**Electric rack actuator for windows, 24 V**

**Who needs it**
- Dealers who motorise top-hung windows, skylights and louvres that are out of reach. We are a specialist maker and sell only through them.
- They fit the actuator and repair it on site.

**What it must do**
- Push and pull 650 N along the rack, over a 350 mm stroke, at 8 mm/s.
- Follow the sash as it swings, for sashes from 550 mm high.
- Stop by itself at both ends.
- Hold the sash against gusts of 1,800 N with the power off.
- If the sash jams suddenly, keep the force at the rack under 1,800 N.
- Open and close fully once every 20 minutes.

**Limits**
- Closed length, tail to rack tip: 570 mm at most.
- Width across the rack, frame mounting included: 170 mm at most.
- Mass: 2.1 kg at most.
- Motor and electronics splash proof to IP44. Expect sun, condensation and some rain on an open window.

**What it fits**
- Existing control units: 24 V DC on two wires, reversed to open or close. No more than 1 A running at full load.
- A round two-core supply cable, 5 mm thick.
- The sash's eye bolt, thread M6.
- The window frame, with 6 mm screws.

**Business**
- 4,000 a year.
- Factory cost up to €90, with tools written off over five years.
- A dealer can change the control electronics and the motor while the actuator stays on the window.

The designer's answer:

**What the window asks**

A full stroke takes 350 / 8 = 44 s. Opening and closing once in 20 minutes is 7% duty, so a small motor rated for short runs will do.

The unit has to pivot. On a 550 mm sash, at full stroke, the rack's tip has risen about 112 mm at 368 mm from the pivot, which is 17 degrees. I allow 20. The working load is 650 N. The strength case is 1,800 N, from a gust or a jam.

**Motor beside the tube**

The tube's length adds up from 350 mm of stroke, 10 of overrun, 27 of slider, 82.5 of saddle, 13.5 in front of it and a 13 mm tail plug: 496 mm. Closed, the unit measures 513 mm from tail to tip. A 57 mm motor in line behind it would use up the 570 mm before any gears. Standing the motor outward on the gearbox gives 42 + 57 + 3 = 102 mm of box, and with 30 of tube and 45 of bracket that is 177 mm, over the limit. So the motor lies along the tube in a box 77 mm deep, and the width is 152 mm.

The tube is extruded 6063, 30 x 40 with 2 mm walls, and its slots for the limit board come free with the section. At about 290 mm² it weighs 0.39 kg. In steel it would weigh 1.1 kg and break the mass limit.

**A rack that doesn't buckle**

The rack is a 10 mm square bar of quenched and tempered 42CrMo4 with module 1 teeth. Below the teeth 10 x 7.75 mm remain, so I = 388 mm⁴. Pinned over its whole 480 mm it buckles at about 3,500 N. An 8 mm bar would buckle at 1,140 N, under the jam load.

The thrust needs a short path from pinion to bracket. An extruded aluminium saddle inside the tube holds the output shaft's far bush, the gear case's spigot and the pivot. Its channel floor sets the rack's height under the pinion, so the mesh doesn't depend on the tube's loose bore. Acetal parts guide the rack at the nose, under the pinion and at the tail.

The 10 mm pivot passes 1 mm above the rack. At 1,800 N, with the rack's line 15.4 mm from the pivot's collar, it sees 28 N m, or 285 MPa. Quenched and tempered 42CrMo4 bar, thick enough for the 20 mm collar, yields near 750.

**From 3,550 rpm to 8 mm/s**

The 12-tooth pinion moves the rack 37.7 mm a turn. A worm (20:1) and two spur stages (63/12 and 32/12) give 280:1, so 3,550 rpm makes 8.0 mm/s.

The rack needs 650 N x 6 mm = 3.9 N m at the output, or 14 mN m at the motor before losses. I estimate 0.49 to 0.70 for the worm, 0.92 for the spur stages and 0.84 for bushes and guides. With 4 mN m of brake drag the motor must give 30 to 41 mN m. A stock brushed motor of the 555 size gives 55 at 10% duty, about 900 N at the rack at the highest friction. Being a stock part, it also serves the cost aim.

The worm wheel is acetal, because it slides and is lightly loaded: about 36 N at its teeth when it drives 650 N, losses included. In a jam at 1,800 N they take about 100 N, about 45 MPa at the root, to be tested in a sun-hot box; bronze is the way out. The spur gears and shafts are steel, hobbed. Ball bearings carry the faster shafts, with a bronze bush at the worm's free end. The output turns at 13 rpm, so PTFE-lined bushes suffice: the rack's force puts 15 MPa on the smaller one at 650 N, of about 140 allowed.

**Holding without power**

The worm's lead angle is 7.1 degrees, too steep to lock in grease. A 20 mm worm would bring it to 2.9 degrees and just lock at a friction of 0.05. At a friction of 0.12 its efficiency would fall to 0.28 and the motor would need 64 mN m, more than it has. An electric brake would need power and wiring.

I choose a wrap spring between motor and worm. The motor winds it loose; the load spreads it tight in a hardened drum. Even without friction, 1,800 N returns only 1,800 x 6 / 280 = 39 mN m. I estimate that the spring holds 53. Its price is lost motion, 22 degrees a side at the motor, and a tang angle that must be gauged.

**Castings, mouldings and €90**

Over five years there are 20,000 units, so €10,000 of tooling costs €0.50 each. That favours die-cast A380 for the gear case and lid over milling from solid, and moulded ASA shells, which also stand the sun. Only fits, contact faces and holes are machined. The bracket is laser cut and bent from 5 mm S355, which needs no press tool.

The case's feet pass through the plastic base and stand on the tube, so the main screws clamp metal on metal.

**Ends, jams and wires**

A cam on the rack's tail opens a switch at each end. A diode across each switch lets reversed current drive the rack back, so two supply wires are enough. Hard stops lie about 5 mm further on.

The main board cuts the current at the motor's 55 mN m. After a sudden block the rotor runs on, and I estimate a peak of up to 1,730 N.

The 5 mm supply cable enters through an M12 gland at the box's tail end, with slack outside for the swing. The limit lead passes a rubber grommet into the tube. Motor and limit leads have plugs with different numbers of ways. A foam gasket, a cord seal and sealed screws close the box.

**Assembly and service**

The gearbox, with motor and main board, is built and run on the bench. The limit board, its joints and diodes already sealed in resin, goes into the tube from the tail, then the tail cap. Rack and saddle go in from the nose, then pivot, pin and nose guide. The limit lead, already in the base's grommet, gets grease in its plug and is plugged into the limit board. Then the base is screwed on, and the gearbox is screwed down from both sides. Cover and bracket come last.

With the cover off, a dealer reaches the main board's three screws. With both plugs pulled off the board, the motor draws out backward once its two plate screws and the standoff behind it are removed. The limit board is harder: gearbox, base and tail cap must come off.

**Check against the brief**

- 650 N: about 900 N calculated at the worst friction; to be tested.
- Stroke: met, about 350 mm between switching points, 360 between stops.
- 8 mm/s: 8.0 at 3,550 rpm; to be tested under load.
- 550 mm sash: met, 17 degrees of 20.
- Stopping at both ends: met, the rack coasts about 1.5 of the 5 mm before the hard stop.
- Holding 1,800 N: to be tested. Fully out, the rack sees about 2 x 200 = 400 MPa and yields near 900; one of C45 would stay bent. Jam force under 1,800 N: to be tested. The jam margin is thin, 70 N on an estimate; if it fails, the cut-off must act sooner.
- Duty: 7% against the motor's 10%; its heat in the closed box in the sun is to be tested.
- Length 513 mm of 570, width 152 mm of 170: met.
- Mass: estimated at 1.7 to 1.9 kg; to be weighed.
- IP44: to be tested for the box. The tube is open at the rack, and lacquer alone would miss IP44 for the limit board there. So its joints and diodes are sealed in resin, and its plug, which must still pull out to free the board, is packed with water-repellent grease. IP44 counts as missed there until the whole has passed a splash test in the tube.
- Condensation: not shown. The model has no coating on the main board and no drain in the box yet; both must be added before the box's IP44 test.
- Current: about 0.8 A estimated; to be tested.
- Cable, M6 eye bolt, 6 mm frame screws: met.
- Service on the window: met for main board and motor.
- Cost: not costed; parts, work and tooling must first be added up against the €90. The stock motor, castings, mouldings and laser-cut bracket serve it.

Weak spots, accepted where no change is named:

- The rack runs 11 mm below the pivot. Fully out, a 1,800 N push bends it at the nose with about 20 N m, or 200 MPa, and bowing about doubles that. I test this first. Normalised C45 yields near 340 MPa, so the rack is of quenched and tempered 42CrMo4, which yields near 900 but costs more to cut.
- The rack also pulls 22.6 mm beside the bracket's leg and twists it with 15 N m at 650 N, and 41 at 1,800. Whether leg, foot and frame screws bear that has to be worked out before release; if not, the plate must be thicker.
- At 20 degrees the box clears the frame's edge by under 2 mm, and at the 17 needed by about 5.
- Nothing can be wound by hand. In a power cut the sash is freed by drawing the eye bolt's pin. An open sash can then fall on whoever draws it. Safe release is missed so far: a locking stay must carry the sash before the pin is drawn or the gearbox comes off, and its fixings, strength and cost have to be worked out. The model below has no stay, and I don't release it before the stay is settled and the limit board has passed its splash test.

design.py (build123d, millimetres) builds the pieces and their assembly, and ends with product, the parts list, where each made piece names the folder of its shop programs. Its other words: bodies: what moves as one, the first standing still; joins: how the copies of a body hold; joints: a tree, each at 0 in the pose drawn; holds_by: the pair that keeps a setting, or hand, or load; flexible: thin and springy; stops: copies that meet at the end of a range; couples: gears, screws, belts and cables; followers: pushed along until they touch; cables: drawn only; order: each copy with the way it comes from, and how far; show: about six seconds of the product at work; stands: false if it is held, hung or bolted down; mounted: what a wall, door or bench holds; set: formed after fitting; in_place: wound, tied or threaded where it sits; yearly: how many are made in a year; spec: the ratings, loads, sizes and flows of such a product; drives: what moves each axis; tools: tool points with their payload. Part 1 of 3:

FILE: design.py
"""Rack window actuator: 24 V DC, 650 N, 350 mm stroke, 8 mm/s.

A brushed motor drives a worm through a wrap spring brake, then two spur stages (280 : 1), all in a closed, greased
gearbox. The output pinion crosses from the motor box into the tube and runs on top of the rack. A slider on the
rack's tail opens a switch at each end. The actuator swings on its bracket, and follows hinged sashes from 550 mm high.

Pieces of the box have X along the rack, Y up, and Z from the tube's face toward the cover.
Pieces of the tube have X toward the bracket, Y up, and Z along the rack.
"""

from math import acos, asin, atan, atan2, cos, degrees, pi, radians, sin, sqrt, tan

from build123d import *


# Tube
TUBE_W, TUBE_H, TUBE_R, TUBE_WALL = 30, 40, 2.5, 2
TUBE_L = 496  # for 350 mm of stroke
DOVETAIL_MOUTH, DOVETAIL_ROOT, DOVETAIL_DEEP = 9, 12, 3  # slot under the tube
RIDGE_W = 16
LEDGE_Y, LEDGE_OUT, LEDGE_T, BOARD_SLOT = 12.4, 1.4, 1.6, 1.9  # slots for the limit board
BORE_W, BORE_H = TUBE_W - 2 * TUBE_WALL, TUBE_H - 2 * TUBE_WALL
RIDGE_Y = -BORE_H / 2 + DOVETAIL_DEEP
SLIP = 0.4  # play of what is pushed into an extruded bore

# Rack
RACK, RACK_Y, RACK_OUT, RACK_PLAIN = 10, -3, 122, 54  # bar, its height, tip beyond the tube, tip to first full gap
RACK_L, RACK_GAPS = 480, 128
RACK_CORNER, RACK_LEAD_IN = 0.5, 0.7
RACK_RUN_OUT = (1.5, 1.0, 0.5)  # depths of the last gaps toward the tip
EYE_THREAD, EYE_DEEP = 6, 16  # ISO M6, for the window's eye bolt
TAIL_THREAD, TAIL_DEEP = 5, 10
MODULE, PRESSURE_ANGLE, SHIFT, BACKLASH = 1, 20, 0.3, 0.06
RACK_PITCH = pi * MODULE
STROKE, THRUST, BLOCK, SPEED = 350, 650, 1800, 8  # BLOCK: the most that a sudden block reaches before the cut-off acts
OVERRUN = 5  # from a switch's opening to the hard stop; the rack coasts about 1.5

# Nose guide, tail cap, slider, saddle and liner
CAP_T, PLUG_L, PLUG_WALL, CAP_SCREW_AT, CAP_DRAFT = 2.5, 13, 2.2, 9, 0.5
GUIDE_PLAY, INSERT_D, CAP_HOLE_DEEP = 0.25, 4, 5.7
CAP_HOLES = (CAP_SCREW_AT, 2.4)  # for the insert, and to core its boss
SLIDER_L, SLIDER_SOCKET, SLIDER_WEB, SLIDER_WALL, SLIDER_PLAY = 27, 15, 4, 2, 0.3
CAM_FLAT, CAM_RAMP, CAM_W, CAM_ASIDE = 3, 30, 3, 7.1  # the cam runs beside the rack; its ramps lean 30 degrees
SADDLE_FRONT, SADDLE_L, SADDLE_GAP = -13.5, 82.5, 13
LINER_L, LINER_FLOOR, LINER_H, LINER_PEG, LINER_PEGS = 40, 2, 8, 6, 16
CAP_SCREWS = [(-CAP_SCREW_AT, 0), (CAP_SCREW_AT - TUBE_L, 0)]
SADDLE_REAR = SADDLE_FRONT - SADDLE_L
SADDLE_FLOOR = RACK_Y - RACK / 2 - LINER_FLOOR - 0.03
SLIDER_X = RACK_OUT - RACK_L + SLIDER_SOCKET - SLIDER_L / 2
TRAVEL_OUT = SADDLE_REAR - SLIDER_X - SLIDER_L / 2
TRAVEL_IN = TRAVEL_OUT - STROKE - 2 * OVERRUN

# Motor box
BOX_L, BOX_H, BOX_D, BOX_R, BOX_X = 160, 55, 77, 3.5, -112
SEAM_Z, SEAM_V, SHOULDER_Z, COVER_EDGE = 33, 0.3, 9, 2
WALL, BASE_WALL, DRAFT = 3, 3.8, 1
SLOPE = tan(radians(DRAFT))
SEAL_D, SEAL_GROOVE, SEAL_GAP, TONGUE_W, TONGUE_H = 1.5, 1.3, 1, 1, 1.5  # the cover's tongue presses a cord in the base's groove
GASKET_L, GASKET_H, GASKET_T, GASKET_SEAT = 153, 35, 1.5, 1
COVER_SCREW_X, COVER_RECESS, COVER_RECESS_DEEP, POST_TOP = 73, 7, 4, 71
GLAND_Y, GLAND_Z, GLAND_THREAD = -12, 21, 12  # M12 x 1.5
GLAND_X = (SEAM_Z - GLAND_Z) * SLOPE - BOX_L / 2
GLAND_RING, GLAND_GROOVE = 1, (14.4, 0.8)  # the O-ring's cord; its groove's diameter and depth
WIRE_HOLE, WIRE_HOLE_D = (-40, 10), 10  # passes the limit lead's plug
WINDOW, WINDOW_D = (WIRE_HOLE[0], 7), 17  # in the tube: a finger pushes that plug home
TURRET_D, TURRET_BORE, TURRET_TOP, TURRET_ROOF = 17, 12.6, 9, 2  # holds the grommet clear of the plug
GROMMET_D, GROMMET_FLANGE, GROMMET_NECK, GROMMET_BEAD, GROMMET_PITCH, GROMMET_HOLE = 13, 1.5, 11.2, 12, 3.2, 1.3
BASE_SCREWS = [(-55, 4), (-55, -8.5)]  # the limit board's socket slides in over the upper rivet nut, and the slider's wing runs between the two
RIVET_NUT_D, RIVET_NUT_HEAD, RIVET_NUT_L, BONDED_SEAL_T = 5, 7.5, 6.8, 1
PLUG_Z, PLUG_HEAD, PLUG_RING = 52.5, 9, (4.5, 0.8)
BOSS_TOP = 11
STANDOFF_L = POST_TOP - BOSS_TOP
PLUG_RING_Z = (sum(PLUG_RING) - PLUG_HEAD) / 2 + PLUG_RING[1] / 4 * sqrt(2)
PLUG_SCREW_X = BOX_L / 2 - (PLUG_Z - SEAM_Z) * SLOPE

# Motor of the 555 size and its plate; places are measured from the middle of its face
MOTOR_X, MOTOR_Y, MOTOR_Z, MOTOR_D, MOTOR_L = -8.5, 5, 49.5, 36, 57
MOTOR_PILOT, MOTOR_BOSS, MOTOR_HOLES, MOTOR_SHAFT, MOTOR_SHAFT_L, MOTOR_FLAT, MOTOR_TABS = 13, 3.5, 25, 3.17, 10.5, 1.2, 26
MOTOR_PLATE_T, MOTOR_PLATE_R = 2, 2
MOTOR_PLATE = [(-25.5, -10), (17.5, -10), (17.5, 20.5), (10.5, 20.5), (1, 11), (-25.5, 11)]
PLATE_SCREWS = [(-21.5, -4), (14, 17)]

# Gear train
PINION_Z, OUTPUT_Z, MIDDLE_Z, WHEEL_Z = 12, 32, 63, 20
OUTPUT_MODULE, FINE_MODULE, WORM_MODULE, WORM_D, WORM_BACKLASH = 0.8, 0.6, 1, 8, 0.1
WORM_LEAD = pi * WORM_MODULE
LEAD_ANGLE = degrees(atan(WORM_MODULE / WORM_D))
PINION_R, WHEEL_R = MODULE * PINION_Z / 2, WORM_MODULE * WHEEL_Z / 2
MIDDLE_Y, WHEEL_Y = 1.5, MOTOR_Y - WHEEL_R - WORM_D / 2
OUTPUT = (58, RACK_Y + RACK / 2 - MODULE + PINION_R + SHIFT * MODULE)
MIDDLE = (OUTPUT[0] - sqrt((OUTPUT_MODULE * (PINION_Z + OUTPUT_Z) / 2) ** 2 - (OUTPUT[1] - MIDDLE_Y) ** 2), MIDDLE_Y)
WHEEL = (MIDDLE[0] - sqrt((FINE_MODULE * (PINION_Z + MIDDLE_Z) / 2) ** 2 - (MIDDLE_Y - WHEEL_Y) ** 2), WHEEL_Y)
OUTPUT_GEAR_Z, OUTPUT_GEAR_W, OUTPUT_HUB, OUTPUT_SQUARE = 21.5, 9, (13, 1), 6
MIDDLE_GEAR_Z, MIDDLE_GEAR_W, MIDDLE_BORE, PRESS = 33, 5, 8, 0.04
WHEEL_W, WHEEL_BORE, WHEEL_HUB, WHEEL_PIN = 7, 6, (14, 6), 2
WHEEL_AT = MOTOR_Z - WHEEL_W / 2
WHEEL_PIN_Z = WHEEL_AT - WHEEL_HUB[1] / 2
SQUARE_PLAY, LEAD_IN = 0.1, 0.3

# Bearings. A ball bearing is pressed onto its k5 journal first, and then slides into its H7 seat.
TIGHT, BORE_UNDER, SEAT_PLAY, END_FLOAT = 0.005, 0.004, 0.009, 0.4  # journal, bore and seat are drawn near the middle of their tolerances
BEARINGS = {"688": (8, 10.6, 16, 5), "696": (6, 8.9, 15, 5), "624": (4, 6.9, 13, 5)}  # ZZ, clearance C3: bore, inner ring, outside, width
BUSH_PRESS, BUSH_PLAY = 0.03, 0.04
SADDLE_BUSH, OUTPUT_BUSH = (6, 8, 6), (8, 10, 9.5, 15, 1)  # ISO 3547, PTFE lined: bore, outside, length, flange and its thickness
WORM_BUSH = (3, 6, 6, 9, 1.5)  # ISO 2795, sintered bronze

# Gear case and its lid
CASE_X0, CASE_X1, CASE_H, CASE_R, CASE_WALL, CASE_Z, CASE_TOP = 0, 76, 47, 4, 1.7, 8, 10.5
SEAT_Z, LID_Z, PLATE_T, FACE_STOCK, CORE_DRAFT = 11, 39, 3, 0.3, 1.9
LID_TOP = LID_Z + PLATE_T
BACK_SCREWS, THROUGH_SCREW = [(22, 7.5), (42, 7.5)], (70, -7.5)  # two from behind the tube, one through the lid
CASE_SCREWS = [*BACK_SCREWS, THROUGH_SCREW]
LID_SCREWS = [(58, -19), (17, 19), (4.5, -19)]
LOCK_WASHER = (4.4, 7.6, 1.8)  # DIN 25201 for M4, a glued pair: bore, outside, thickness
DOWELS = [(72.5, -20), (3.5, 20)]
FOOT_D, FOOT_THREAD_DEEP, ACCESS_D = 8.6, 6.6, 7.5
PILLAR_D, DOWEL_D, DOWEL_L, DOWEL_DEEP, LID_THREAD_DEEP = 8, 3, 10, 6.5, 10.5
DOWEL_SEAT, POST_THREAD_DEEP, POST_PLAY = DOWEL_D - 0.02, 7.5, 0.2
PILLAR_CORE, PINS_MEET = 15, 16.3  # how far the pillars are cored from below; where the through screw's two core pins meet
SPIGOT_D, SPIGOT_L = 16.5, 5
SEAT_STOCK, SEAT_LEDGE, SEAT_WALL = 0.25, 1.25, 2.1
BUSH_TOP = OUTPUT_GEAR_Z - OUTPUT_HUB[1] - END_FLOAT / 2
BUSH_SEAT, BUSH_END = BUSH_TOP - OUTPUT_BUSH[4], BUSH_TOP - OUTPUT_BUSH[2]
DOME_R, DOME_Z, DOME_WALL, TUNNEL_R, FLANGE_T = 12.2, 54, 1.9, 6.6, 4.5  # the lid's rooms for wheel and worm, and its flange
HEAD_RELIEF = (6.5, 3)  # in the flange, for the motor screws' heads
CASE_SEATS = [(MIDDLE, "696"), (WHEEL, "624")]
LID_SEATS = [(MIDDLE, "696", LID_Z), (WHEEL, "624", DOME_Z)]
GASKET_HOLES = [(SPIGOT_D, [OUTPUT]), (FOOT_D, CASE_SCREWS), (RIVET_NUT_HEAD, BASE_SCREWS), (WIRE_HOLE_D, [WIRE_HOLE])]
NEAR_CHEEK_Z, FAR_CHEEK_Z = (SADDLE_GAP - TUBE_W) / 2, -(TUBE_W + SADDLE_GAP) / 2

# Wrap spring brake, from the motor's face. The spring presses outward in the drum, with a tang on each side of
# the worm's finger. The driver pushes a tang toward the finger, which winds the spring loose; the finger spreads it tight.
DRUM_BORE, DRUM_PILOT_END, DRUM_LIP, DRUM_END = 12, 3.8, (11.2, 10.3), 14  # lip: diameter, from
DRUM_GAP = 0.25  # to the motor's plate: the drum seats on the bearing alone
DRUM_AT = MOTOR_PLATE_T + DRUM_GAP
SPRING_WIRE, SPRING_PITCH, SPRING_COILS, SPRING_AT, SPRING_FREE_D = 0.5, 0.55, 9, 5, 12.4
TANG_TIP, TANG_BEND = 2.9, 1
TANG_PLAY, DRIVER_PLAY = 12, 10  # degrees a side: finger to tang, so that the spring can let go; tang to driver, so that it can lock
FINGER_W, FINGER_IN, FINGER_ROOT = 3, 2.7, 11
DRIVER_D, DRIVER_AT, DRIVER_BORE, DRIVER_FLOOR, SET_SCREW_L = 8.5, 4, 3.2, 2.4, 3
DRIVER_FLANGE = (11.6, 4.5)  # diameter, to; between it and the drum's lip the spring keeps both tangs on the driver
TANG_Y, DRIVER_SLOT, SLOT_TURN = (FINGER_W + SPRING_WIRE) / 2, FINGER_W + 2 * SPRING_WIRE, TANG_PLAY + DRIVER_PLAY
DRUM_D = BEARINGS["688"][2] + BUSH_PRESS
SET_SCREW_AT = (DRIVER_AT + MOTOR_SHAFT_L) / 2
SPRING_R = (DRUM_BORE - SPRING_WIRE) / 2
TANG_ANGLE = degrees(asin((TANG_Y + TANG_BEND) / (SPRING_R - TANG_BEND)))
TANG_L = (SPRING_R - TANG_BEND) * cos(radians(TANG_ANGLE)) - TANG_TIP
SPRING_WRAP = 360 * SPRING_COILS - 2 * (TANG_ANGLE + TANG_PLAY)

# Shafts: where each begins, then (diameter, end) of its steps
PINION_TIP, MIDDLE_TIP, FINE_TIP = (m * (PINION_Z + 2 + 2 * SHIFT) for m in (MODULE, OUTPUT_MODULE, FINE_MODULE))
OUTPUT_GROOVE = (4, OUTPUT_GEAR_Z + OUTPUT_GEAR_W, 0.8)  # diameter, start, width
OUTPUT_SHAFT = (-27.3, [(SADDLE_BUSH[0] - BUSH_PLAY, -20.5), (PINION_TIP, -9.5), (9.8, BUSH_END - END_FLOAT / 2), (OUTPUT_BUSH[0] - BUSH_PLAY, OUTPUT_GROOVE[1]), (5.5, 32.3)])
MIDDLE_SHAFT = (SEAT_Z, [(6 + TIGHT, 16), (7.8, 21), (MIDDLE_TIP, MIDDLE_GEAR_Z), (MIDDLE_BORE + PRESS, MIDDLE_GEAR_Z + MIDDLE_GEAR_W), (7.6, LID_Z), (6 + TIGHT, 44)])
WHEEL_SHAFT = (SEAT_Z, [(4 + TIGHT, 16), (6, 32.5), (FINE_TIP, 38.5), (WHEEL_BORE - 0.03, DOME_Z), (4 + TIGHT, 59)])
WORM_SHOULDER, WORM_BUSH_AT, WORM_WALL_END = DRUM_END + BEARINGS["688"][3], 38.5, 43
SNAP_RING, SNAP_GROOVE_W = (7.6, 10.2, 1), 1.1  # groove, outside, thickness
WORM_TIP = WORM_D + 2 * WORM_MODULE
WORM = (4.3, [(7.9, DRUM_END - SNAP_GROOVE_W), (SNAP_RING[0], DRUM_END), (8 + TIGHT, WORM_SHOULDER), (WORM_TIP, 20.5), (5.3, 25.5), (WORM_TIP, 35.5), (WORM_BUSH[0] - BUSH_PLAY, 43.5)])
WORM_START, WORM_ROOT = 23.5, WORM_D / 2 - 1.25 * WORM_MODULE
WORM_GAP = WORM_LEAD / 2 + WORM_BACKLASH - 2.5 * WORM_MODULE * tan(radians(PRESSURE_ANGLE))  # at the root
WHEEL_TWIST = degrees(WHEEL_W * tan(radians(LEAD_ANGLE)) / WHEEL_R)

# Bracket and pivot. The bracket has X toward the tail, Y up, and Z away from the tube.
PIVOT_X, PIVOT_Y, PIVOT_D, NUT_THREAD = -21, 8, 10, 8
COLLAR_D, COLLAR_L = 20, 3.5
BRACKET_W, BRACKET_T, BRACKET_UP, BRACKET_DOWN, BRACKET_BEND, BRACKET_R, BRACKET_LEAN = 28, 5, 25, 50, 8, 2, 6
FOOT_FRONT, FOOT_REAR, FOOT_RAKE, FOOT_L, LEG_KNEE, LEG_HEEL = -5, 42, 15, 35, -30, -40  # the leg flares behind the tube
FIXINGS, FIXING_D = [(5.5, 19.5), (12.5, 32), (35, 19.5), (35, 32)], 6.6  # four 6 mm screws into the window frame, beside the tube
PIVOT_BUSH, THRUST_WASHER, PIVOT_WASHER = (12, 14, 4), (12, COLLAR_D, 1.5), (8.4, 23, 4)  # bore, outside, length
BRACKET_SEAT, BRACKET_PLAY = (21, 4.5), 0.2  # spot face and what it leaves; the nut is tight on the pivot's shoulder
BRACKET_AT = COLLAR_L + THRUST_WASHER[2] + BRACKET_PLAY / 2
SHOULDER = COLLAR_L + 2 * THRUST_WASHER[2] + BRACKET_SEAT[1] + BRACKET_PLAY
PIVOT = (-27.7, [(PIVOT_D - 2, -26.2), (PIVOT_D - 0.03, SLIP), (COLLAR_D, COLLAR_L), (PIVOT_BUSH[0] - 0.06, SHOULDER), (NUT_THREAD, 26)])
PIVOT_THREAD_AT = SHOULDER + 2  # the thread runs out inside the washer
PIVOT_PIN, PIVOT_PIN_L, PIVOT_PIN_Z = 3, 18, -24.4  # across the pivot and the saddle's near cheek
STOP_D, STOP_L, STOP_X, SWING = 6, 20, 8, 20  # the tube lands on a pin 20 degrees from square, before the box reaches the frame
STOP_SEAT = STOP_D - 0.02
STOP_Y = -(TUBE_H / 2 + PIVOT_Y + STOP_D / 2 + STOP_X * sin(radians(SWING))) / cos(radians(SWING))
SWING_UP = BRACKET_LEAN + SWING
SWING_DOWN = BRACKET_LEAN - SWING - 2 * degrees(atan2(STOP_X, -STOP_Y))
AXIS_Z = (BRACKET_DOWN + BRACKET_T) * cos(radians(BRACKET_LEAN)) + FOOT_REAR * sin(radians(BRACKET_LEAN)) - PIVOT_Y

# Boards, JST XH connectors and switches
BOARD_T = 1.6
MAIN_L, MAIN_W, MAIN_X, MAIN_Z = 52, 44, 40, 64
MAIN_HOLES = [(-1, 18.5), (-1, -18.5), (22, 18.5)]
MAIN_POSTS = [(MAIN_X + x, y) for x, y in MAIN_HOLES]
TERMINAL, TERMINAL_PITCH = (-21, -14), 2.5  # a flat spring terminal, 5 high, under the cover
MOTOR_SOCKET, LIMIT_SOCKET = (-16.5, 3), (-16.5, 14.5)
SOCKET_PITCH, SOCKET_HOLE, SOCKET_BACK, SOCKET_MOUTH, SOCKET_H, SOCKET_DEEP, PLUG_OUT = 2.5, 1, 2.3, 9.2, 6.1, 5, 2.8
LIMIT_L, LIMIT_W, LIMIT_CORNER = TUBE_L + SADDLE_REAR - 1, BORE_W - SLIP, 2
LIMIT_X = (SADDLE_REAR - TUBE_L) / 2
TUBE_SOCKET = (BOX_X + WIRE_HOLE[0] - LIMIT_X, 1.8)
SWITCH_L, SWITCH_W, SWITCH_H, SWITCH_PINS, SWITCH_HOLE = 13.3, 5.3, 6.5, 5.08, 1.2
LEVER_HINGE, LEVER_TIP, LEVER_CURL, LEVER_W, LEVER_T, LEVER_SWING = (-6, 7), (6, 11.5), 1.5, 2.8, 0.3, 18
LEVER_PRESS = 2.75  # 1.65 to 3.55 over all play and tolerances; the switch opens at 1.2 +-0.3, and its lever goes 3.8
SWITCHES = [(SLIDER_X + TRAVEL_IN - LEVER_TIP[0], 0), (SLIDER_X + TRAVEL_OUT + LEVER_TIP[0], 180)]  # place and turn
CAM_TOP = LEDGE_Y + LEDGE_T - LEVER_TIP[1] + LEVER_PRESS

# Cable
CABLE_D, CORE_D, COIL, COIL_R, COIL_TURNS, STRAP_ANGLE, STRAP_W = 5, 1.5, (-302, -68), 60, 3, 95, 13

BOTTOM = (Align.CENTER, Align.CENTER, Align.MIN)
TOP = (Align.CENTER, Align.CENTER, Align.MAX)


# Sketches that several pieces share


def level(z):
    return Plane.XY.offset(z)


def box_outline(z, inset=0):
    """The motor box's section at depth z, drafted both ways from the seam."""
    lean = abs(z - SEAM_Z) * SLOPE
    with BuildSketch(level(z), mode=Mode.PRIVATE) as outline:
        RectangleRounded(BOX_L - 2 * (inset + lean), BOX_H - 2 * (inset + lean), max(BOX_R - inset - lean, 1))
    return outline.sketch


def rim_band(wide):
    """A band round the seam, in the middle of the base's wall."""
    with BuildSketch(level(SEAM_Z), mode=Mode.PRIVATE) as band:
        for inset, mode in (((BASE_WALL - wide) / 2, Mode.ADD), ((BASE_WALL + wide) / 2, Mode.SUBTRACT)):
            RectangleRounded(BOX_L - 2 * inset, BOX_H - 2 * inset, BOX_R - inset, mode=mode)
    return band.sketch


def shaft_outline(start, steps):
    """(radius, z) along a turned shaft, with a lead-in at both ends."""
    points, z = [], start
    for d, end in steps:
        points += [(d / 2, z), (d / 2, end)]
        z = end
    first, last = points[0][0], points[-1][0]
    return [(first - LEAD_IN, start), (first, start + LEAD_IN), *points[1:-1], (last, z - LEAD_IN), (last - LEAD_IN, z)]


def half_section(points):
    """What lies between an outline of (radius, z) and the axis."""
    with BuildSketch(Plane.XZ, mode=Mode.PRIVATE) as section:
        Polygon((0, points[0][1]), *points, (0, points[-1][1]), align=None)
    return section.sketch


def countersink(plane, head, hole, deep):
    """Half section of a 90 degree countersunk hole that goes down from the plane."""
    with BuildSketch(Plane(plane.origin, plane.x_dir, -plane.y_dir), mode=Mode.PRIVATE) as section:
        Polygon((0, -deep), (hole / 2, -deep), (hole / 2, (hole - head) / 2), (head / 2 + 0.5, 0.5), (0, 0.5), align=None)
    return section.sketch


def polar(r, angle):
    return r * cos(angle), r * sin(angle)


def gear_outline(module, teeth, shift, z, backlash=BACKLASH):
    """Involute teeth at height z, the first one on +X."""
    pitch, alpha = module * teeth / 2, radians(PRESSURE_ANGLE)
    base, tip, root = pitch * cos(alpha), pitch + module * (1 + shift), pitch - module * (1.25 - shift)
    half = (module * (pi / 2 + 2 * shift * tan(alpha)) - backlash) / (2 * pitch) + tan(alpha) - alpha
    low = max(base, root + 0.3 * module)
    radii = [low + (tip - low) * k / 4 for k in range(5)]
    flank = [(r, half - tan(acos(base / r)) + acos(base / r)) for r in radii]
    step, foot = 2 * pi / teeth, flank[0][1] + 0.15 * module / root
    with BuildSketch(level(z), mode=Mode.PRIVATE) as outline:
        with BuildLine(mode=Mode.PRIVATE) as tooth:
            for side in (-1, 1):
                Line(polar(root, side * foot), polar(low, side * flank[0][1]))
                Spline(*[polar(r, side * a) for r, a in flank])
            ThreePointArc(polar(tip, -flank[-1][1]), (tip, 0), polar(tip, flank[-1][1]))
            ThreePointArc(polar(root, foot), polar(root, step / 2), polar(root, step - foot))
        make_face([edge.rotate(Axis.Z, 360 * k / teeth) for k in range(teeth) for edge in tooth.edges()])
    return outline.sketch


def dovetail_points():
    y = -TUBE_H / 2
    right = [(DOVETAIL_MOUTH / 2, y - 1), (DOVETAIL_MOUTH / 2, y + 1), (DOVETAIL_ROOT / 2, y + DOVETAIL_DEEP)]
    return right + [(-x, y) for x, y in reversed(right)]


def widest_step(shaft):
    """From and to of the step that carries a shaft's teeth."""
    start, steps = shaft
    k = steps.index(max(steps[1:]))
    return steps[k - 1][1], steps[k][1]


def tube_face(x):
    """A plane along the tube, seen from the motor box: its x runs along the rack, its y up."""
    return Plane((x, 0, 0), x_dir=(0, 0, 1), z_dir=(-1, 0, 0))


def on_tube(points):
    return [(BOX_X + x, y) for x, y in points]


# The tube and what runs in it


def tube_section():
    with BuildSketch(mode=Mode.PRIVATE) as section:
        RectangleRounded(TUBE_W, TUBE_H, TUBE_R)
        Rectangle(BORE_W, BORE_H, mode=Mode.SUBTRACT)
        with Locations((0, -BORE_H / 2)):
            Rectangle(RIDGE_W, DOVETAIL_DEEP, align=(Align.CENTER, Align.MIN))
        Polygon(*dovetail_points(), align=None, mode=Mode.SUBTRACT)
        with Locations((0, LEDGE_Y)), GridLocations(BORE_W - LEDGE_OUT, 0, 2, 1):
            Rectangle(LEDGE_OUT, BORE_H / 2 - LEDGE_Y, align=(Align.CENTER, Align.MIN))
        with Locations((0, LEDGE_Y + LEDGE_T)):
            Rectangle(BORE_W, BOARD_SLOT, align=(Align.CENTER, Align.MIN), mode=Mode.SUBTRACT)
        fillet(section.vertices().filter_by(lambda v: v.Y < 0 and (abs(v.X) <= RIDGE_W / 2 or abs(v.X) == BORE_W / 2)), 0.5)
    return section.sketch


def make_tube():
    with BuildPart() as tube:
        extrude(tube_section(), TUBE_L, dir=(0, 0, -1))
        front, back = tube_face(-TUBE_W / 2), tube_face(TUBE_W / 2)
        with BuildSketch(front):  # holes behind the motor box
            for d, places in ((SPIGOT_D + 0.5, [OUTPUT]), (4.5, CASE_SCREWS), (RIVET_NUT_D, BASE_SCREWS), (WINDOW_D, [WINDOW])):
                with Locations(*on_tube(places)):
                    Circle(d / 2)
        extrude(amount=-TUBE_W / 4, mode=Mode.SUBTRACT)
        for side, at in (*[(front, at) for at in CAP_SCREWS], (-back, CAP_SCREWS[-1])):
            seat = Plane(side.from_local_coords(at), side.x_dir, side.z_dir)
            revolve(countersink(seat, 6.7, 3.4, 3), Axis(seat.origin, seat.z_dir), mode=Mode.SUBTRACT)
        with BuildSketch(back):  # for the pivot and two of the gearbox's screws
            for d, places in ((PIVOT_D, [(PIVOT_X, PIVOT_Y)]), (ACCESS_D, on_tube(BACK_SCREWS))):
                with Locations(*places):
                    Circle(d / 2 + 0.25)
        extrude(amount=TUBE_W / 4, mode=Mode.SUBTRACT)
    return tube.part


def make_rack():
    """The tip is at z = 0."""
    flank, half = tan(radians(PRESSURE_ANGLE)), (RACK_PITCH / 2 + BACKLASH) / 2
    top, bottom = half + (MODULE + 0.1) * flank, half - 1.25 * MODULE * flank
    gaps = [(-RACK_PLAIN - k * RACK_PITCH + x, RACK / 2 - deep) for k in range(RACK_GAPS) for x, deep in ((top, -0.1), (bottom, 2.25 * MODULE), (-bottom, 2.25 * MODULE), (-top, -0.1))]
    for k, deep in enumerate(RACK_RUN_OUT, 1):
        gaps += [(-RACK_PLAIN + k * RACK_PITCH + side * (deep + 0.1) * tan(pi / 6), RACK / 2 + (0.1 if side else -deep)) for side in (-1, 0, 1)]
    with BuildPart() as rack:
        Box(RACK, RACK, RACK_L, align=TOP)
        chamfer(rack.edges().group_by(Axis.Z)[-1], RACK_LEAD_IN)
        with BuildSketch():
            RectangleRounded(RACK, RACK, RACK_CORNER)
        extrude(amount=-RACK_L, mode=Mode.INTERSECT)
        with BuildSketch(tube_face(RACK)):
            Polygon(*sorted(gaps), (0, RACK), (-RACK_L, RACK), align=None)
        extrude(amount=2 * RACK, mode=Mode.SUBTRACT)
        for end, way, d, core, deep in ((0, -1, EYE_THREAD, 5, EYE_DEEP), (-RACK_L, 1, TAIL_THREAD, 4.2, TAIL_DEEP)):
            hole = [(d / 2 + 0.5, 0), (d / 2, 0.5), (d / 2, deep), (core / 2, deep), (core / 2, deep + 3)]
            revolve(half_section([(r, end + way * z) for r, z in hole]), Axis.Z, mode=Mode.SUBTRACT)
    return rack.part


def cap_body(sides):
    """Flange and hollow plug of both tube ends, with a boss for an insert on each of the sides given."""
    high, middle = LEDGE_Y - RIDGE_Y - SLIP, (LEDGE_Y + RIDGE_Y) / 2
    wide = BORE_W - SLIP
    with BuildPart(mode=Mode.PRIVATE) as cap:
        with BuildSketch():
            RectangleRounded(TUBE_W, TUBE_H, TUBE_R)
        extrude(amount=CAP_T)
        fillet(cap.edges().group_by(Axis.Z)[-1], 0.8)
        with BuildSketch():
            Polygon(*dovetail_points(), align=None)
            with Locations((0, TUBE_H / 2)):
                RectangleRounded(DOVETAIL_ROOT, 2, 0.6)
        extrude(amount=CAP_T, mode=Mode.SUBTRACT)
        with BuildSketch(), Locations((0, middle)):  # plug
            RectangleRounded(wide, high, 3)
        extrude(amount=-PLUG_L, taper=CAP_DRAFT)
        with BuildSketch(level(-PLUG_L)):
            with Locations((0, middle)):
                RectangleRounded(wide - 2 * PLUG_WALL, high - 2 * PLUG_WALL, 1)
            with Locations(*[(side * BORE_W / 2, 0) for side in sides]):
                RectangleRounded(2 * CAP_HOLE_DEEP + 3, 2 * INSERT_D - 0.4, 0.8, mode=Mode.SUBTRACT)
        extrude(amount=PLUG_L, taper=CAP_DRAFT, mode=Mode.SUBTRACT)
        fillet(cap.faces().sort_by_distance((0, 0, -1))[0].edges(), 0.6)
        for side in sides:
            with BuildSketch(tube_face(side * BORE_W / 2)), Locations(*[(-at, 0) for at in CAP_HOLES]):
                Circle(INSERT_D / 2)
            extrude(amount=side * CAP_HOLE_DEEP, mode=Mode.SUBTRACT)
    return cap.part


def make_nose_guide():
    with BuildPart() as nose:
        add(cap_body([-1]))
        with BuildSketch(), Locations((0, RACK_Y)):
            RectangleRounded(RACK + 4, RACK + 4, 1)
        extrude(amount=-PLUG_L, taper=CAP_DRAFT)
        mouth = RACK + GUIDE_PLAY + 2 * (PLUG_L + CAP_T) * tan(radians(CAP_DRAFT))
        with BuildSketch(level(-PLUG_L)), Locations((0, RACK_Y)):
            RectangleRounded(mouth, mouth, 0.5)
        extrude(amount=PLUG_L + CAP_T, taper=CAP_DRAFT, mode=Mode.SUBTRACT)
        with BuildSketch(level(-PLUG_L)), Locations((0, RACK_Y)):  # lead-in for the rack
            RectangleRounded(mouth + 1, mouth + 1, 1)
        extrude(amount=0.7, taper=45, mode=Mode.SUBTRACT)
    return nose.part


def make_tail_cap():  # the inner hard stop, screwed on both sides
    with BuildPart() as cap:
        add(cap_body([-1, 1]))
    return cap.part


def make_slider():  # guides the rack's tail, presses the switches and is the hard stop
    socket, sleeve, reach, half = RACK + 0.3, RACK + 2 * SLIDER_WALL + 0.4, BORE_W / 2 - SLIDER_PLAY, SLIDER_L / 2
    with BuildPart() as slider:
        with BuildSketch():
            with Locations((0, RACK_Y)):
                Rectangle(sleeve, sleeve)
                Rectangle(2 * reach, SLIDER_WALL + 0.5)
                Rectangle(SLIDER_WALL + 1, RACK_Y - RIDGE_Y - SLIDER_PLAY, align=(Align.CENTER, Align.MAX))
            with Locations((reach, LEDGE_Y - SLIDER_PLAY)):
                Rectangle(SLIDER_WALL, LEDGE_Y - RIDGE_Y - 2 * SLIDER_PLAY, align=(Align.MAX, Align.MAX))
            with Locations((CAM_ASIDE, RACK_Y)):
                Rectangle(CAM_W, CAM_TOP + 1 - RACK_Y, align=(Align.CENTER, Align.MIN))
        extrude(amount=half, both=True, taper=CAP_DRAFT)
        with BuildSketch(tube_face(CAM_ASIDE + CAM_W)):  # the ramps run across cam and sleeve
            ramp = [(CAM_FLAT / 2, CAM_TOP), (half, CAM_TOP - (half - CAM_FLAT / 2) * tan(radians(CAM_RAMP))), (half, LEDGE_Y)]
            Polygon(*ramp, *[(-z, y) for z, y in reversed(ramp)], align=None)
        extrude(amount=BORE_W, mode=Mode.SUBTRACT)
        with BuildSketch(level(half)), Locations((0, RACK_Y)):
            Rectangle(socket, socket)
        extrude(amount=-SLIDER_SOCKET, taper=CAP_DRAFT, mode=Mode.SUBTRACT)
        for way in (-1, 1):
            with BuildSketch(level(way * half)), Locations((0, RACK_Y - socket / 2)):
                Rectangle(socket, sleeve, align=(Align.CENTER, Align.MIN))
            extrude(amount=way * (SLIDER_SOCKET + SLIDER_WEB - SLIDER_L), taper=CAP_DRAFT, mode=Mode.SUBTRACT)
        with Locations((0, RACK_Y)):
            Hole(TAIL_THREAD / 2 + 0.25)
    return slider.part


def saddle_section():
    """It lies against the tube's wall on the motor's side."""
    def cheek(side):
        return [(side, RIDGE_Y + SLIP), (side, LEDGE_Y - SLIP), (neck, LEDGE_Y - SLIP), (neck, top), (SADDLE_GAP / 2, top), (SADDLE_GAP / 2, SADDLE_FLOOR)]

    neck, top = BORE_W / 2 - LEDGE_OUT - SLIP, BORE_H / 2 - SLIP
    with BuildSketch(mode=Mode.PRIVATE) as section:
        Polygon(*cheek(BORE_W / 2 - SLIP), *[(-x, y) for x, y in reversed(cheek(BORE_W / 2))], align=None)
        fillet(section.vertices(), 0.4)
    return section.sketch


def make_saddle():  # carries the thrust from the pinion's bearings to the pivot
    def places(points):
        return [(x - SADDLE_FRONT, y) for x, y in points]

    with BuildPart() as saddle:
        extrude(saddle_section(), SADDLE_L, dir=(0, 0, -1))
        near = [(SPIGOT_D, [OUTPUT]), (4.5, BACK_SCREWS), (4, [THROUGH_SCREW])]
        far = [(SADDLE_BUSH[1], [OUTPUT]), (ACCESS_D, BACK_SCREWS)]
        for way, holes in ((1, near), (-1, far)):
            with BuildSketch(tube_face(0)):
                for d, points in holes:
                    with Locations(*places(on_tube(points))):
                        Circle(d / 2)
                with Locations(*places([(PIVOT_X, PIVOT_Y)])):
                    Circle(PIVOT_D / 2)
            extrude(amount=way * TUBE_W / 2, mode=Mode.SUBTRACT)
        with Locations((TUBE_W / 2 + PIVOT_PIN_Z, PIVOT_Y)):
            Hole(PIVOT_PIN / 2, PIVOT_PIN_L + 1)
        with BuildSketch(Plane.XZ), Locations((0, BOX_X + OUTPUT[0] - SADDLE_FRONT)), GridLocations(0, LINER_PEGS, 1, 2):
            Circle(LINER_PEG / 2)
        extrude(amount=TUBE_H / 2, mode=Mode.SUBTRACT)
    return saddle.part


def make_liner():  # bears the rack under the pinion
    with BuildPart() as liner:
        with BuildSketch():
            Rectangle(LINER_L, SADDLE_GAP - SLIP)
        extrude(amount=LINER_H - LINER_FLOOR, taper=CAP_DRAFT)
        Box(LINER_L, SADDLE_GAP - SLIP, LINER_FLOOR, align=TOP)
        chamfer(liner.edges().group_by(Axis.Z)[0], 0.5)
        with BuildSketch(Plane.YZ):
            low = (RACK + GUIDE_PLAY) / 2
            Polygon((-low, 0), (low, 0), (low + LINER_H * SLOPE, LINER_H), (-low - LINER_H * SLOPE, LINER_H), align=None)
        extrude(amount=LINER_L, both=True, mode=Mode.SUBTRACT)
        with BuildSketch(), PolarLocations(LINER_L / 2, 2):  # both mouths flare
            Polygon((-3, 0.1 - low), (0, -0.5 - low), (0, low + 0.5), (-3, low - 0.1), align=None)
        extrude(amount=LINER_H, taper=-DRAFT, mode=Mode.SUBTRACT)
        with BuildSketch(level(-LINER_FLOOR)), GridLocations(LINER_PEGS, 0, 2, 1):
            Circle(LINER_PEG / 2 - 0.1)
        extrude(amount=-3, taper=DRAFT)
        with BuildSketch(level(-LINER_FLOOR - 3)), GridLocations(LINER_PEGS, 0, 2, 1):
            Circle(LINER_PEG / 2 - 1.4)
        extrude(amount=3, taper=DRAFT, mode=Mode.SUBTRACT)
    return liner.part


# Bracket and pivot


def leg_points(y):
    """The bracket's leg, from its front edge at height y over the top to its rear edge."""
    half = BRACKET_W / 2
    return [(FOOT_FRONT, y), (FOOT_FRONT, LEG_HEEL), (-half, LEG_KNEE), (-half, BRACKET_UP), (half, BRACKET_UP), (half, 0), (FOOT_REAR, LEG_HEEL), (FOOT_REAR, y)]


def foot_points(heel, toe):
    return [(FOOT_REAR, toe), (FOOT_FRONT + FOOT_RAKE, toe), (FOOT_FRONT, heel)]


def make_bracket():
    """The pivot hole is at the origin. The foot is bent away from the tube; its rear edge lies on the window frame's edge."""
    under, heel, toe = -BRACKET_DOWN - BRACKET_T, BRACKET_T + BRACKET_BEND, BRACKET_T + FOOT_L
    with BuildPart() as bracket:
        with BuildSketch() as leg:
            Polygon(*reversed(leg_points(BRACKET_BEND - BRACKET_DOWN)), align=None)
            fillet(leg.vertices().group_by(Axis.Y)[-1], BRACKET_R)
        extrude(amount=BRACKET_T)
        revolve(bracket.faces().sort_by(Axis.Y)[0], Axis((0, BRACKET_BEND - BRACKET_DOWN, heel), (-1, 0, 0)), 90)
        with BuildSketch(Plane.XZ.offset(-under)) as foot:
            Polygon((FOOT_REAR, heel), *foot_points(heel, toe), align=None)
            fillet(foot.vertices().group_by(Axis.Y)[-1], BRACKET_R)
            with Locations(*FIXINGS):
                Circle(FIXING_D / 2, mode=Mode.SUBTRACT)
        extrude(amount=-BRACKET_T)
        with Locations((0, 0, BRACKET_T)):
            CounterBoreHole(PIVOT_BUSH[1] / 2, BRACKET_SEAT[0] / 2, BRACKET_T - BRACKET_SEAT[1])
        with Locations((STOP_X, STOP_Y)):
            Hole(STOP_SEAT / 2)
    return bracket.part


def make_pivot():
    with BuildPart() as pivot:
        revolve(half_section(shaft_outline(*PIVOT)), Axis.Z)
        with Locations(Plane.YZ), Locations((0, PIVOT_PIN_Z)):
            Hole(PIVOT_PIN / 2)
    return pivot.part


# Shells and seals


def gland_groove():
    """The floor of the O-ring's groove; it leans with the wall."""
    with BuildSketch(Plane((GLAND_X + GLAND_GROOVE[1], GLAND_Y, GLAND_Z), z_dir=(1, 0, SLOPE)), mode=Mode.PRIVATE) as floor:
        Circle(GLAND_GROOVE[0] / 2)
    return floor.sketch


def make_housing_base():
    with BuildPart() as base:
        with BuildSketch(mode=Mode.PRIVATE) as back:
            RectangleRounded(BOX_L - 2 * SEAM_Z * SLOPE, TUBE_H, BOX_R - SEAM_Z * SLOPE)
        loft([back.sketch, box_outline(SHOULDER_Z), box_outline(SEAM_Z)], ruled=True)
        with BuildSketch(level(WALL), mode=Mode.PRIVATE) as floor:
            RectangleRounded(BOX_L - 2 * (BASE_WALL + (SEAM_Z - WALL) * SLOPE), TUBE_H - 2, 1)
        loft([floor.sketch, box_outline(SHOULDER_Z - 0.5, BASE_WALL), box_outline(SEAM_Z, BASE_WALL)], ruled=True, mode=Mode.SUBTRACT)
        extrude(rim_band(SEAL_GROOVE), -TONGUE_H - SEAL_GAP, mode=Mode.SUBTRACT)
        with BuildSketch():
            RectangleRounded(GASKET_L + 1, GASKET_H + 1, 2.5)
        extrude(amount=GASKET_SEAT, mode=Mode.SUBTRACT)
        # Collars that the gear case holds down, the grommet's turret, and the standoff's boss
        with BuildSketch(level(WALL)), Locations(*CASE_SCREWS):
            Circle(FOOT_D / 2 + 2)
        extrude(amount=CASE_Z - WALL, taper=DRAFT)
        with BuildSketch(level(WALL)), Locations(THROUGH_SCREW):
            Rectangle(BOX_L / 2 - WALL - THROUGH_SCREW[0], FOOT_D, align=(Align.MIN, Align.CENTER))
        extrude(amount=CASE_Z - WALL, taper=DRAFT)
        with BuildSketch(level(WALL)), Locations(WIRE_HOLE):
            Circle(TURRET_D / 2)
        extrude(amount=TURRET_TOP - WALL, taper=DRAFT)
        with BuildSketch(), Locations(WIRE_HOLE):
            Circle(TURRET_BORE / 2)
        extrude(amount=TURRET_TOP - TURRET_ROOF, taper=DRAFT, mode=Mode.SUBTRACT)
        with BuildSketch(level(WALL)), Locations((-COVER_SCREW_X, 0)):
            Circle(INSERT_D + 0.2)
        extrude(amount=BOSS_TOP - WALL, taper=DRAFT)
        with BuildSketch(level(BOSS_TOP)), Locations((-COVER_SCREW_X, 0)):
            Circle(INSERT_D / 2)
        extrude(amount=-7.5, mode=Mode.SUBTRACT)
        with BuildSketch(level(CASE_Z)), Locations(*CASE_SCREWS):
            Circle(FOOT_D / 2 + 0.2)
        extrude(amount=-CASE_Z, taper=DRAFT, mode=Mode.SUBTRACT)
        with BuildSketch():
            for d, places in ((SPIGOT_D + 1, [OUTPUT]), (3.4, BASE_SCREWS), (WIRE_HOLE_D, [WIRE_HOLE])):
                with Locations(*places):
                    Circle(d / 2)
        extrude(amount=TURRET_TOP, mode=Mode.SUBTRACT)
        with BuildSketch(Plane.YZ.offset(-BOX_L / 2)), Locations((GLAND_Y, GLAND_Z)):
            Circle(GLAND_THREAD / 2 + 0.2)
        extrude(amount=BASE_WALL + 1, mode=Mode.SUBTRACT)
        extrude(gland_groove(), WALL, dir=(-1, 0, 0), mode=Mode.SUBTRACT)
    return base.part


def make_cover():
    with BuildPart() as cover:
        extrude(box_outline(SEAM_Z), BOX_D - SEAM_Z, taper=DRAFT)
        fillet(cover.edges().group_by(Axis.Z)[-1], COVER_EDGE)
        chamfer(cover.edges().group_by(Axis.Z)[0], SEAM_V)
        loft([box_outline(SEAM_Z, WALL), box_outline(BOX_D - WALL, WALL)], ruled=True, mode=Mode.SUBTRACT)
        fillet(cover.edges().filter_by_position(Axis.Z, BOX_D - WALL - 0.01, BOX_D - WALL + 0.01), 0.8)
        extrude(rim_band(TONGUE_W), -TONGUE_H)
        chamfer(cover.edges().group_by(Axis.Z)[0], 0.2)
        with Locations((0, 0, POST_TOP)), GridLocations(2 * COVER_SCREW_X, 0, 2, 1):
            Cone(COVER_RECESS / 2 + 1.7, COVER_RECESS / 2 + 1.9, BOX_D - WALL - POST_TOP, align=BOTTOM)
        with Locations((0, 0, BOX_D)), GridLocations(2 * COVER_SCREW_X, 0, 2, 1):
            CounterBoreHole(1.7, COVER_RECESS / 2, COVER_RECESS_DEEP, depth=BOX_D - POST_TOP)
        seat = Plane((PLUG_SCREW_X, 0, PLUG_Z), x_dir=(0, 1, 0), z_dir=(1, 0, 0))  # this screw ties the cover's end to the gear lid's post
        revolve(countersink(seat, PLUG_HEAD, 4.5, WALL + 1), Axis(seat.origin, seat.z_dir), mode=Mode.SUBTRACT)
    return cover.part


def make_cover_seal():  # closed-cell sponge cord, squeezed by 33%
    with BuildPart() as seal:
        with BuildSketch(mode=Mode.PRIVATE) as run:
            RectangleRounded(BOX_L - BASE_WALL, BOX_H - BASE_WALL, BOX_R - BASE_WALL / 2)
        path = run.sketch.wire()
        with BuildSketch(Plane(path @ 0, z_dir=path % 0)):
            Circle(SEAL_D / 2)
        sweep(path=path)
    return seal.part


def make_tube_gasket():  # squeezed by 33%
    with BuildPart() as gasket:
        with BuildSketch():
            RectangleRounded(GASKET_L, GASKET_H, 2)
            for d, places in GASKET_HOLES:
                with Locations(*places):
                    Circle(d / 2, mode=Mode.SUBTRACT)
        extrude(amount=GASKET_T)
    return gasket.part


def make_wire_grommet():  # seals the limit lead in the base; it is threaded on before the lead's plugs are crimped
    flange, neck, bead, nose = GROMMET_D / 2, GROMMET_NECK / 2, GROMMET_BEAD / 2, WIRE_HOLE_D / 2 - 0.4
    under = -TURRET_ROOF
    with BuildPart() as grommet:
        revolve(half_section([(nose, under - 1.5), (bead, under - 0.4), (bead, under), (neck, under), (neck, 0), (flange, 0), (flange, GROMMET_FLANGE)]), Axis.Z)
        with GridLocations(GROMMET_PITCH, 0, 2, 1):
            Hole(GROMMET_HOLE / 2)
    return grommet.part


# Gearbox


def cast_boss(d, high, draft):
    """A round boss with its draft and a radius at its root."""
    with BuildPart(mode=Mode.PRIVATE) as boss:
        with BuildSketch(Plane.XZ) as section:
            Polygon((0, -1), (d / 2 + 0.9, -1), (d / 2 + 0.9, 0), (d / 2, 0), (d / 2 - high * tan(radians(draft)), high), (0, high), align=None)
            fillet(section.vertices().sort_by_distance((d / 2, 0))[0], 0.8)
        revolve(axis=Axis.Z)
    return boss.part


def cored_seat(size, mouth, way, extra=0):
    """Half section of a bearing's pocket as cast, with a relief under the inner ring; way is +1 if it goes up from the mouth."""
    _, _, outside, wide = BEARINGS[size]
    r, ledge, deep = outside / 2 - SEAT_STOCK, outside / 2 - SEAT_LEDGE, wide + extra
    steps = [(r, 0), (r - 0.4, deep - SEAT_STOCK), (ledge, deep - SEAT_STOCK), (ledge - 0.15, deep + 0.5)]
    return half_section([(x, mouth + way * z) for x, z in steps])


def bearing_seat(size, mouth, way, extra=0):
    """Half section of the same seat as bored, with its lead-in."""
    _, _, outside, wide = BEARINGS[size]
    r = (outside + SEAT_PLAY) / 2
    return half_section([(r + LEAD_IN, mouth), (r, mouth + way * LEAD_IN), (r, mouth + way * (wide + extra))])


def turned(section, at=(0, 0)):
    """A half section revolved about an upright axis."""
    with BuildPart(mode=Mode.PRIVATE) as solid:
        revolve(Pos(*at) * section, Axis((*at, 0), (0, 0, 1)))
    return solid.part


def gear_room():
    """The inside of the gear case; the pillars stand in its wall."""
    rim = LID_Z + FACE_STOCK
    with BuildPart(mode=Mode.PRIVATE) as room:
        with BuildSketch(level(rim)) as plan:
            with Locations(((CASE_X0 + CASE_X1) / 2, 0)):
                Rectangle(CASE_X1 - CASE_X0 - 2 * CASE_WALL, CASE_H - 2 * CASE_WALL)
            for d, places in ((PILLAR_D, [*LID_SCREWS, THROUGH_SCREW]), (2 * DOWEL_D, DOWELS)):
                for x, y in places:
                    out_x, out_y = (x > CASE_X1 - d) - (x < CASE_X0 + d), (y > CASE_H / 2 - d) - (y < d - CASE_H / 2)
                    with Locations((x + out_x * d / 2, y + out_y * d / 2)):
                        RectangleRounded(d + abs(out_x) * d, d + abs(out_y) * d, d / 2 - 0.2, mode=Mode.SUBTRACT)
            on_wall = plan.vertices().filter_by(lambda v: min(v.X - CASE_X0, CASE_X1 - v.X, CASE_H / 2 - abs(v.Y)) < CASE_WALL + 0.01)
            fillet(on_wall, 1.5)
        extrude(amount=CASE_TOP - rim, taper=CORE_DRAFT)
    return room.part


def gear_case_casting():
    rim, mouth = LID_Z + FACE_STOCK, SEAT_Z + BEARINGS["696"][3]
    with BuildPart(mode=Mode.PRIVATE) as case:
        with BuildSketch(level(rim)), Locations(((CASE_X0 + CASE_X1) / 2, 0)):
            RectangleRounded(CASE_X1 - CASE_X0, CASE_H, CASE_R)
        extrude(amount=CASE_Z - rim, taper=DRAFT)
        fillet(case.edges().group_by(Axis.Z)[0], 1)
        add(gear_room(), mode=Mode.SUBTRACT)
        for at, d, top in (*[(at, BEARINGS[size][2] + 2 * SEAT_WALL, mouth) for at, size in CASE_SEATS], (OUTPUT, OUTPUT_BUSH[3], BUSH_SEAT + FACE_STOCK)):
            boss = cast_boss(d, top - CASE_TOP, 2.5)
            with Locations((*at, CASE_TOP)):
                add(boss)
        for a, b in ((OUTPUT, MIDDLE), (MIDDLE, WHEEL)):  # webs between the bosses
            with BuildSketch(level(CASE_TOP)):
                SlotCenterPoint((Vector(a) + Vector(b)) / 2, b, 7)
            extrude(amount=4, taper=3)
        with BuildSketch(level(CASE_Z)), Locations(*CASE_SCREWS):
            Circle(FOOT_D / 2)
        extrude(amount=-CASE_Z, taper=1.7)
        with BuildSketch(level(CASE_Z)), Locations(OUTPUT):
            Circle(SPIGOT_D / 2 + 0.6)
        extrude(amount=-CASE_Z - SPIGOT_L, taper=1.4)
        for at, size in CASE_SEATS:
            add(turned(cored_seat(size, mouth, -1), at), mode=Mode.SUBTRACT)
        for places, z, r, deep, draft in (  # cored holes
            ([OUTPUT], -SPIGOT_L, SPIGOT_D / 2 - 2, BUSH_END + SPIGOT_L, 2.5),
            ([OUTPUT], BUSH_SEAT + FACE_STOCK, OUTPUT_BUSH[1] / 2 - SEAT_STOCK, -OUTPUT_BUSH[2], 3.3),
            (LID_SCREWS, CASE_Z, 2.6, PILLAR_CORE, 2.5),
            (LID_SCREWS, rim, 1.55, -7, 3.6),
            (BACK_SCREWS, 0, 1.6, 5, 4.3),
            ([THROUGH_SCREW], rim, 2.7, PINS_MEET - rim, 2),
            ([THROUGH_SCREW], 0, 2.6, PINS_MEET, 2.4),
        ):
            with BuildSketch(level(z)), Locations(*places):
                Circle(r)
            extrude(amount=deep, taper=draft, mode=Mode.SUBTRACT)
    return case.part


def make_gear_case():
    with BuildPart() as case:
        add(gear_case_casting())
        split(bisect_by=level(LID_Z), keep=Keep.BOTTOM)
        for at, size in CASE_SEATS:
            add(turned(bearing_seat(size, SEAT_Z + BEARINGS[size][3], -1), at), mode=Mode.SUBTRACT)
        with Locations((*OUTPUT, BUSH_TOP)):
            CounterBoreHole(OUTPUT_BUSH[1] / 2, OUTPUT_BUSH[3] / 2 + 0.5, OUTPUT_BUSH[4])
        with BuildSketch(level(CASE_Z)), Locations(OUTPUT):  # the spigot pilots in the saddle's bore
            Circle(SPIGOT_D / 2 + 1)
            Circle(SPIGOT_D / 2 - 0.02, mode=Mode.SUBTRACT)
        extrude(amount=-CASE_Z - SPIGOT_L, mode=Mode.SUBTRACT)
        chamfer(case.edges().group_by(Axis.Z)[0].sort_by(SortBy.LENGTH)[-1], LEAD_IN)
        with Locations(THROUGH_SCREW):
            Hole(2.25)
        with Locations(*BACK_SCREWS):
            Hole(2, FOOT_THREAD_DEEP)
            Hole(1.65, FOOT_THREAD_DEEP + 1.2)
        with Locations(level(LID_Z)):
            with Locations(*LID_SCREWS):
                Hole(2, LID_THREAD_DEEP)
                Hole(1.65, LID_THREAD_DEEP + 2)
            with Locations(*DOWELS):
                Hole(DOWEL_SEAT / 2, DOWEL_DEEP)
                Hole(DOWEL_D / 2 - 0.1, DOWEL_DEEP + 1)
    return case.part


def motor_face(along=0):
    """A plane across the motor's axis, in the box."""
    return Plane((MOTOR_X + along, MOTOR_Y, MOTOR_Z), x_dir=(0, 1, 0), z_dir=(1, 0, 0))


def worm_arch(r, end):
    """The outside of the lid round the worm, from the flange to a drafted end."""
    lean, low = radians(1.5), LID_Z + 1 - MOTOR_Z
    side = [polar(r, lean), (r / cos(lean) - low * tan(lean), low)]
    with BuildPart(mode=Mode.PRIVATE) as arch:
        with BuildSketch(motor_face(MOTOR_PLATE_T + 1)):
            Circle(r)
            Polygon(*[(-x, y) for x, y in side], *reversed(side), align=None)
        extrude(amount=end)
        split(bisect_by=Plane(motor_face(end).origin, z_dir=(1, 0, tan(lean))), keep=Keep.BOTTOM)
    return arch.part


def worm_room():
    """The tunnel for brake, bearing and worm, as cast."""
    r, step = BEARINGS["688"][2] / 2 - SEAT_STOCK, WORM_SHOULDER - SEAT_STOCK
    return motor_face() * turned(half_section([(r, 1), (r - 0.7, step), (TUNNEL_R, step), (TUNNEL_R - 0.8, WORM_BUSH_AT - SEAT_STOCK)]))


def dome_section(cap):
    """The outside of the lid over the worm wheel and its bearing."""
    r, boss, roof = DOME_R + DOME_WALL, BEARINGS["624"][2] / 2 + SEAT_WALL, DOME_Z + DOME_WALL
    with BuildSketch(Plane.XZ, mode=Mode.PRIVATE) as section:
        Polygon((0, LID_Z), (r, LID_Z), (r - 0.5, roof), (boss, roof), (boss - 0.25, DOME_Z + cap), (0, DOME_Z + cap), align=None)
        fillet(section.vertices().filter_by(lambda v: v.X > 0 and v.Y > LID_Z), 1)
    return section.sketch

def gear_lid_casting():
    face, cap = LID_Z - FACE_STOCK, BEARINGS["696"][3] + END_FLOAT + 2
    post_out = BOX_L / 2 - WALL - (face - SEAM_Z) * SLOPE - POST_PLAY
    (low_y, _), (high_y, _), (_, flange_top), *brow = MOTOR_PLATE
    flange_h = MOTOR_Z + flange_top - face
    flange_x = MOTOR_X + MOTOR_PLATE_T - FACE_STOCK - flange_h * SLOPE
    with BuildPart(mode=Mode.PRIVATE) as lid:
        with BuildSketch(level(face)), Locations((flange_x + 1.5, 0)):
            RectangleRounded(CASE_X1 - flange_x - 1.5, CASE_H, CASE_R, align=(Align.MIN, Align.CENTER))
        extrude(amount=LID_TOP - face, taper=3)
        boss = cast_boss(BEARINGS["696"][2] + 2 * SEAT_WALL, LID_Z + cap - LID_TOP, 2.5)
        with Locations((*MIDDLE, LID_TOP)):
            add(boss)
        add(turned(dome_section(cap), WHEEL))
        add(worm_arch(BEARINGS["688"][2] / 2 + SEAT_WALL, WORM_SHOULDER + 2))
        add(worm_arch(TUNNEL_R + DOME_WALL, WORM_WALL_END))
        boss = cast_boss(7, MAIN_Z - LID_TOP, 1.1)
        with Locations(*[(*at, LID_TOP) for at in MAIN_POSTS]):
            add(boss)
        with BuildSketch(level(face)), Locations((flange_x, MOTOR_Y + low_y)):  # flange for the motor's plate
            RectangleRounded(FLANGE_T + 1, high_y - low_y, 1.2, align=Align.MIN)
        extrude(amount=flange_h, taper=DRAFT)
        with BuildSketch(motor_face()):
            Polygon(*brow, (low_y, flange_top), align=None)
        extrude(amount=2 * FLANGE_T, both=True, mode=Mode.SUBTRACT)
        for z in (0, POST_TOP - face):  # post for the cover
            with BuildSketch(level(face + z)), Locations((COVER_SCREW_X, 0)):
                RectangleRounded(2 * (post_out - COVER_SCREW_X - z * SLOPE), 7.3 - 2 * z * SLOPE, 1)
        loft()
        with BuildSketch(level(face)), Locations((COVER_SCREW_X - 1, 0)):
            Circle(1.6)
        extrude(amount=6, taper=4, mode=Mode.SUBTRACT)
        with BuildSketch(level(face)), Locations(WHEEL):
            Circle(DOME_R)
        extrude(amount=DOME_Z - face, taper=2.5, mode=Mode.SUBTRACT)
        for at, size, mouth in LID_SEATS:
            add(turned(cored_seat(size, mouth - FACE_STOCK, 1, FACE_STOCK + END_FLOAT), at), mode=Mode.SUBTRACT)
        add(worm_room(), mode=Mode.SUBTRACT)
    return lid.part


def make_gear_lid():
    with BuildPart() as lid:
        add(gear_lid_casting())
        split(bisect_by=level(LID_Z), keep=Keep.TOP)
        split(bisect_by=motor_face(MOTOR_PLATE_T), keep=Keep.TOP)
        for at, size, mouth in LID_SEATS:
            add(turned(bearing_seat(size, mouth, 1, END_FLOAT), at), mode=Mode.SUBTRACT)
        for d, places in ((4.5, [*LID_SCREWS, THROUGH_SCREW]), (DOWEL_D + 0.03, DOWELS)):
            with Locations(*places):
                Hole(d / 2)
        add(motor_face() * turned(bearing_seat("688", MOTOR_PLATE_T, 1, DRUM_END - MOTOR_PLATE_T)), mode=Mode.SUBTRACT)
        with Locations(motor_face()):
            Hole(WORM_BUSH[3] / 2 + 0.5, WORM_BUSH_AT)
            Hole(WORM_BUSH[1] / 2, WORM_WALL_END + 1)
            with GridLocations(MOTOR_HOLES, 0, 2, 1):
                Hole(HEAD_RELIEF[0] / 2, MOTOR_PLATE_T + HEAD_RELIEF[1])
            with Locations(*PLATE_SCREWS):
                Hole(1.5, MOTOR_PLATE_T + FLANGE_T + 1)
        with BuildSketch(Plane.YZ.offset(COVER_SCREW_X)), Locations((0, PLUG_Z)):
            Circle(2)
        extrude(amount=5, both=True, mode=Mode.SUBTRACT)
        with Locations((COVER_SCREW_X, 0, POST_TOP), *[(*at, MAIN_Z) for at in MAIN_POSTS]):
            Hole(1.5, POST_THREAD_DEEP)
            Hole(1.25, POST_THREAD_DEEP + 2)
    return lid.part


def motor_plate_outline():
    with BuildSketch(mode=Mode.PRIVATE) as outline:
        Polygon(*MOTOR_PLATE, align=None)
        fillet(outline.vertices(), MOTOR_PLATE_R)
        Circle(MOTOR_PILOT / 2 + 0.5, mode=Mode.SUBTRACT)  # the brake's drum centres the motor, so the plate floats
        with GridLocations(MOTOR_HOLES, 0, 2, 1):
            Circle(1.6, mode=Mode.SUBTRACT)
        with Locations(*PLATE_SCREWS):
            Circle(1.8, mode=Mode.SUBTRACT)
    return outline.sketch


def make_motor_plate():
    with BuildPart() as plate:
        extrude(motor_plate_outline(), MOTOR_PLATE_T)
    return plate.part


def pinion_shaft(shaft, module):
    """A turned shaft with the pinion cut on its widest step."""
    z0, z1 = widest_step(shaft)
    with BuildPart(mode=Mode.PRIVATE) as pinion:
        revolve(half_section(shaft_outline(*shaft)), Axis.Z)
        with Locations((0, 0, z0)):
            Cylinder(PINION_TIP, z1 - z0, align=BOTTOM, mode=Mode.SUBTRACT)
        extrude(gear_outline(module, PINION_Z, SHIFT, z0), z1 - z0, dir=(0, 0, 1))
    return pinion.part


def make_output_shaft():
    groove_d, groove_z, groove_w = OUTPUT_GROOVE
    with BuildPart() as shaft:
        add(pinion_shaft(OUTPUT_SHAFT, MODULE))
        with BuildSketch(level(groove_z)):
            Circle(PINION_R)
            Rectangle(OUTPUT_SQUARE - SQUARE_PLAY, OUTPUT_SQUARE - SQUARE_PLAY, mode=Mode.SUBTRACT)
        extrude(amount=-OUTPUT_GEAR_W - OUTPUT_HUB[1], mode=Mode.SUBTRACT)
        with BuildSketch(level(groove_z)):
            Circle(PINION_R)
            Circle(groove_d / 2, mode=Mode.SUBTRACT)
        extrude(amount=groove_w, mode=Mode.SUBTRACT)
    return shaft.part


def make_middle_shaft():  # the wheel's seat is knurled
    with BuildPart() as shaft:
        add(pinion_shaft(MIDDLE_SHAFT, OUTPUT_MODULE))
    return shaft.part


def make_wheel_shaft():
    with BuildPart() as shaft:
        add(pinion_shaft(WHEEL_SHAFT, FINE_MODULE))
        with Locations(Plane.YZ), Locations((0, WHEEL_PIN_Z)):
            Hole(WHEEL_PIN / 2)
    return shaft.part


def make_output_gear():
    with BuildPart() as gear:
        extrude(gear_outline(OUTPUT_MODULE, OUTPUT_Z, -SHIFT, 0), OUTPUT_GEAR_W, dir=(0, 0, 1))
        Cylinder(OUTPUT_HUB[0] / 2, OUTPUT_HUB[1], align=TOP)
        Box(OUTPUT_SQUARE, OUTPUT_SQUARE, 3 * OUTPUT_GEAR_W, mode=Mode.SUBTRACT)
    return gear.part
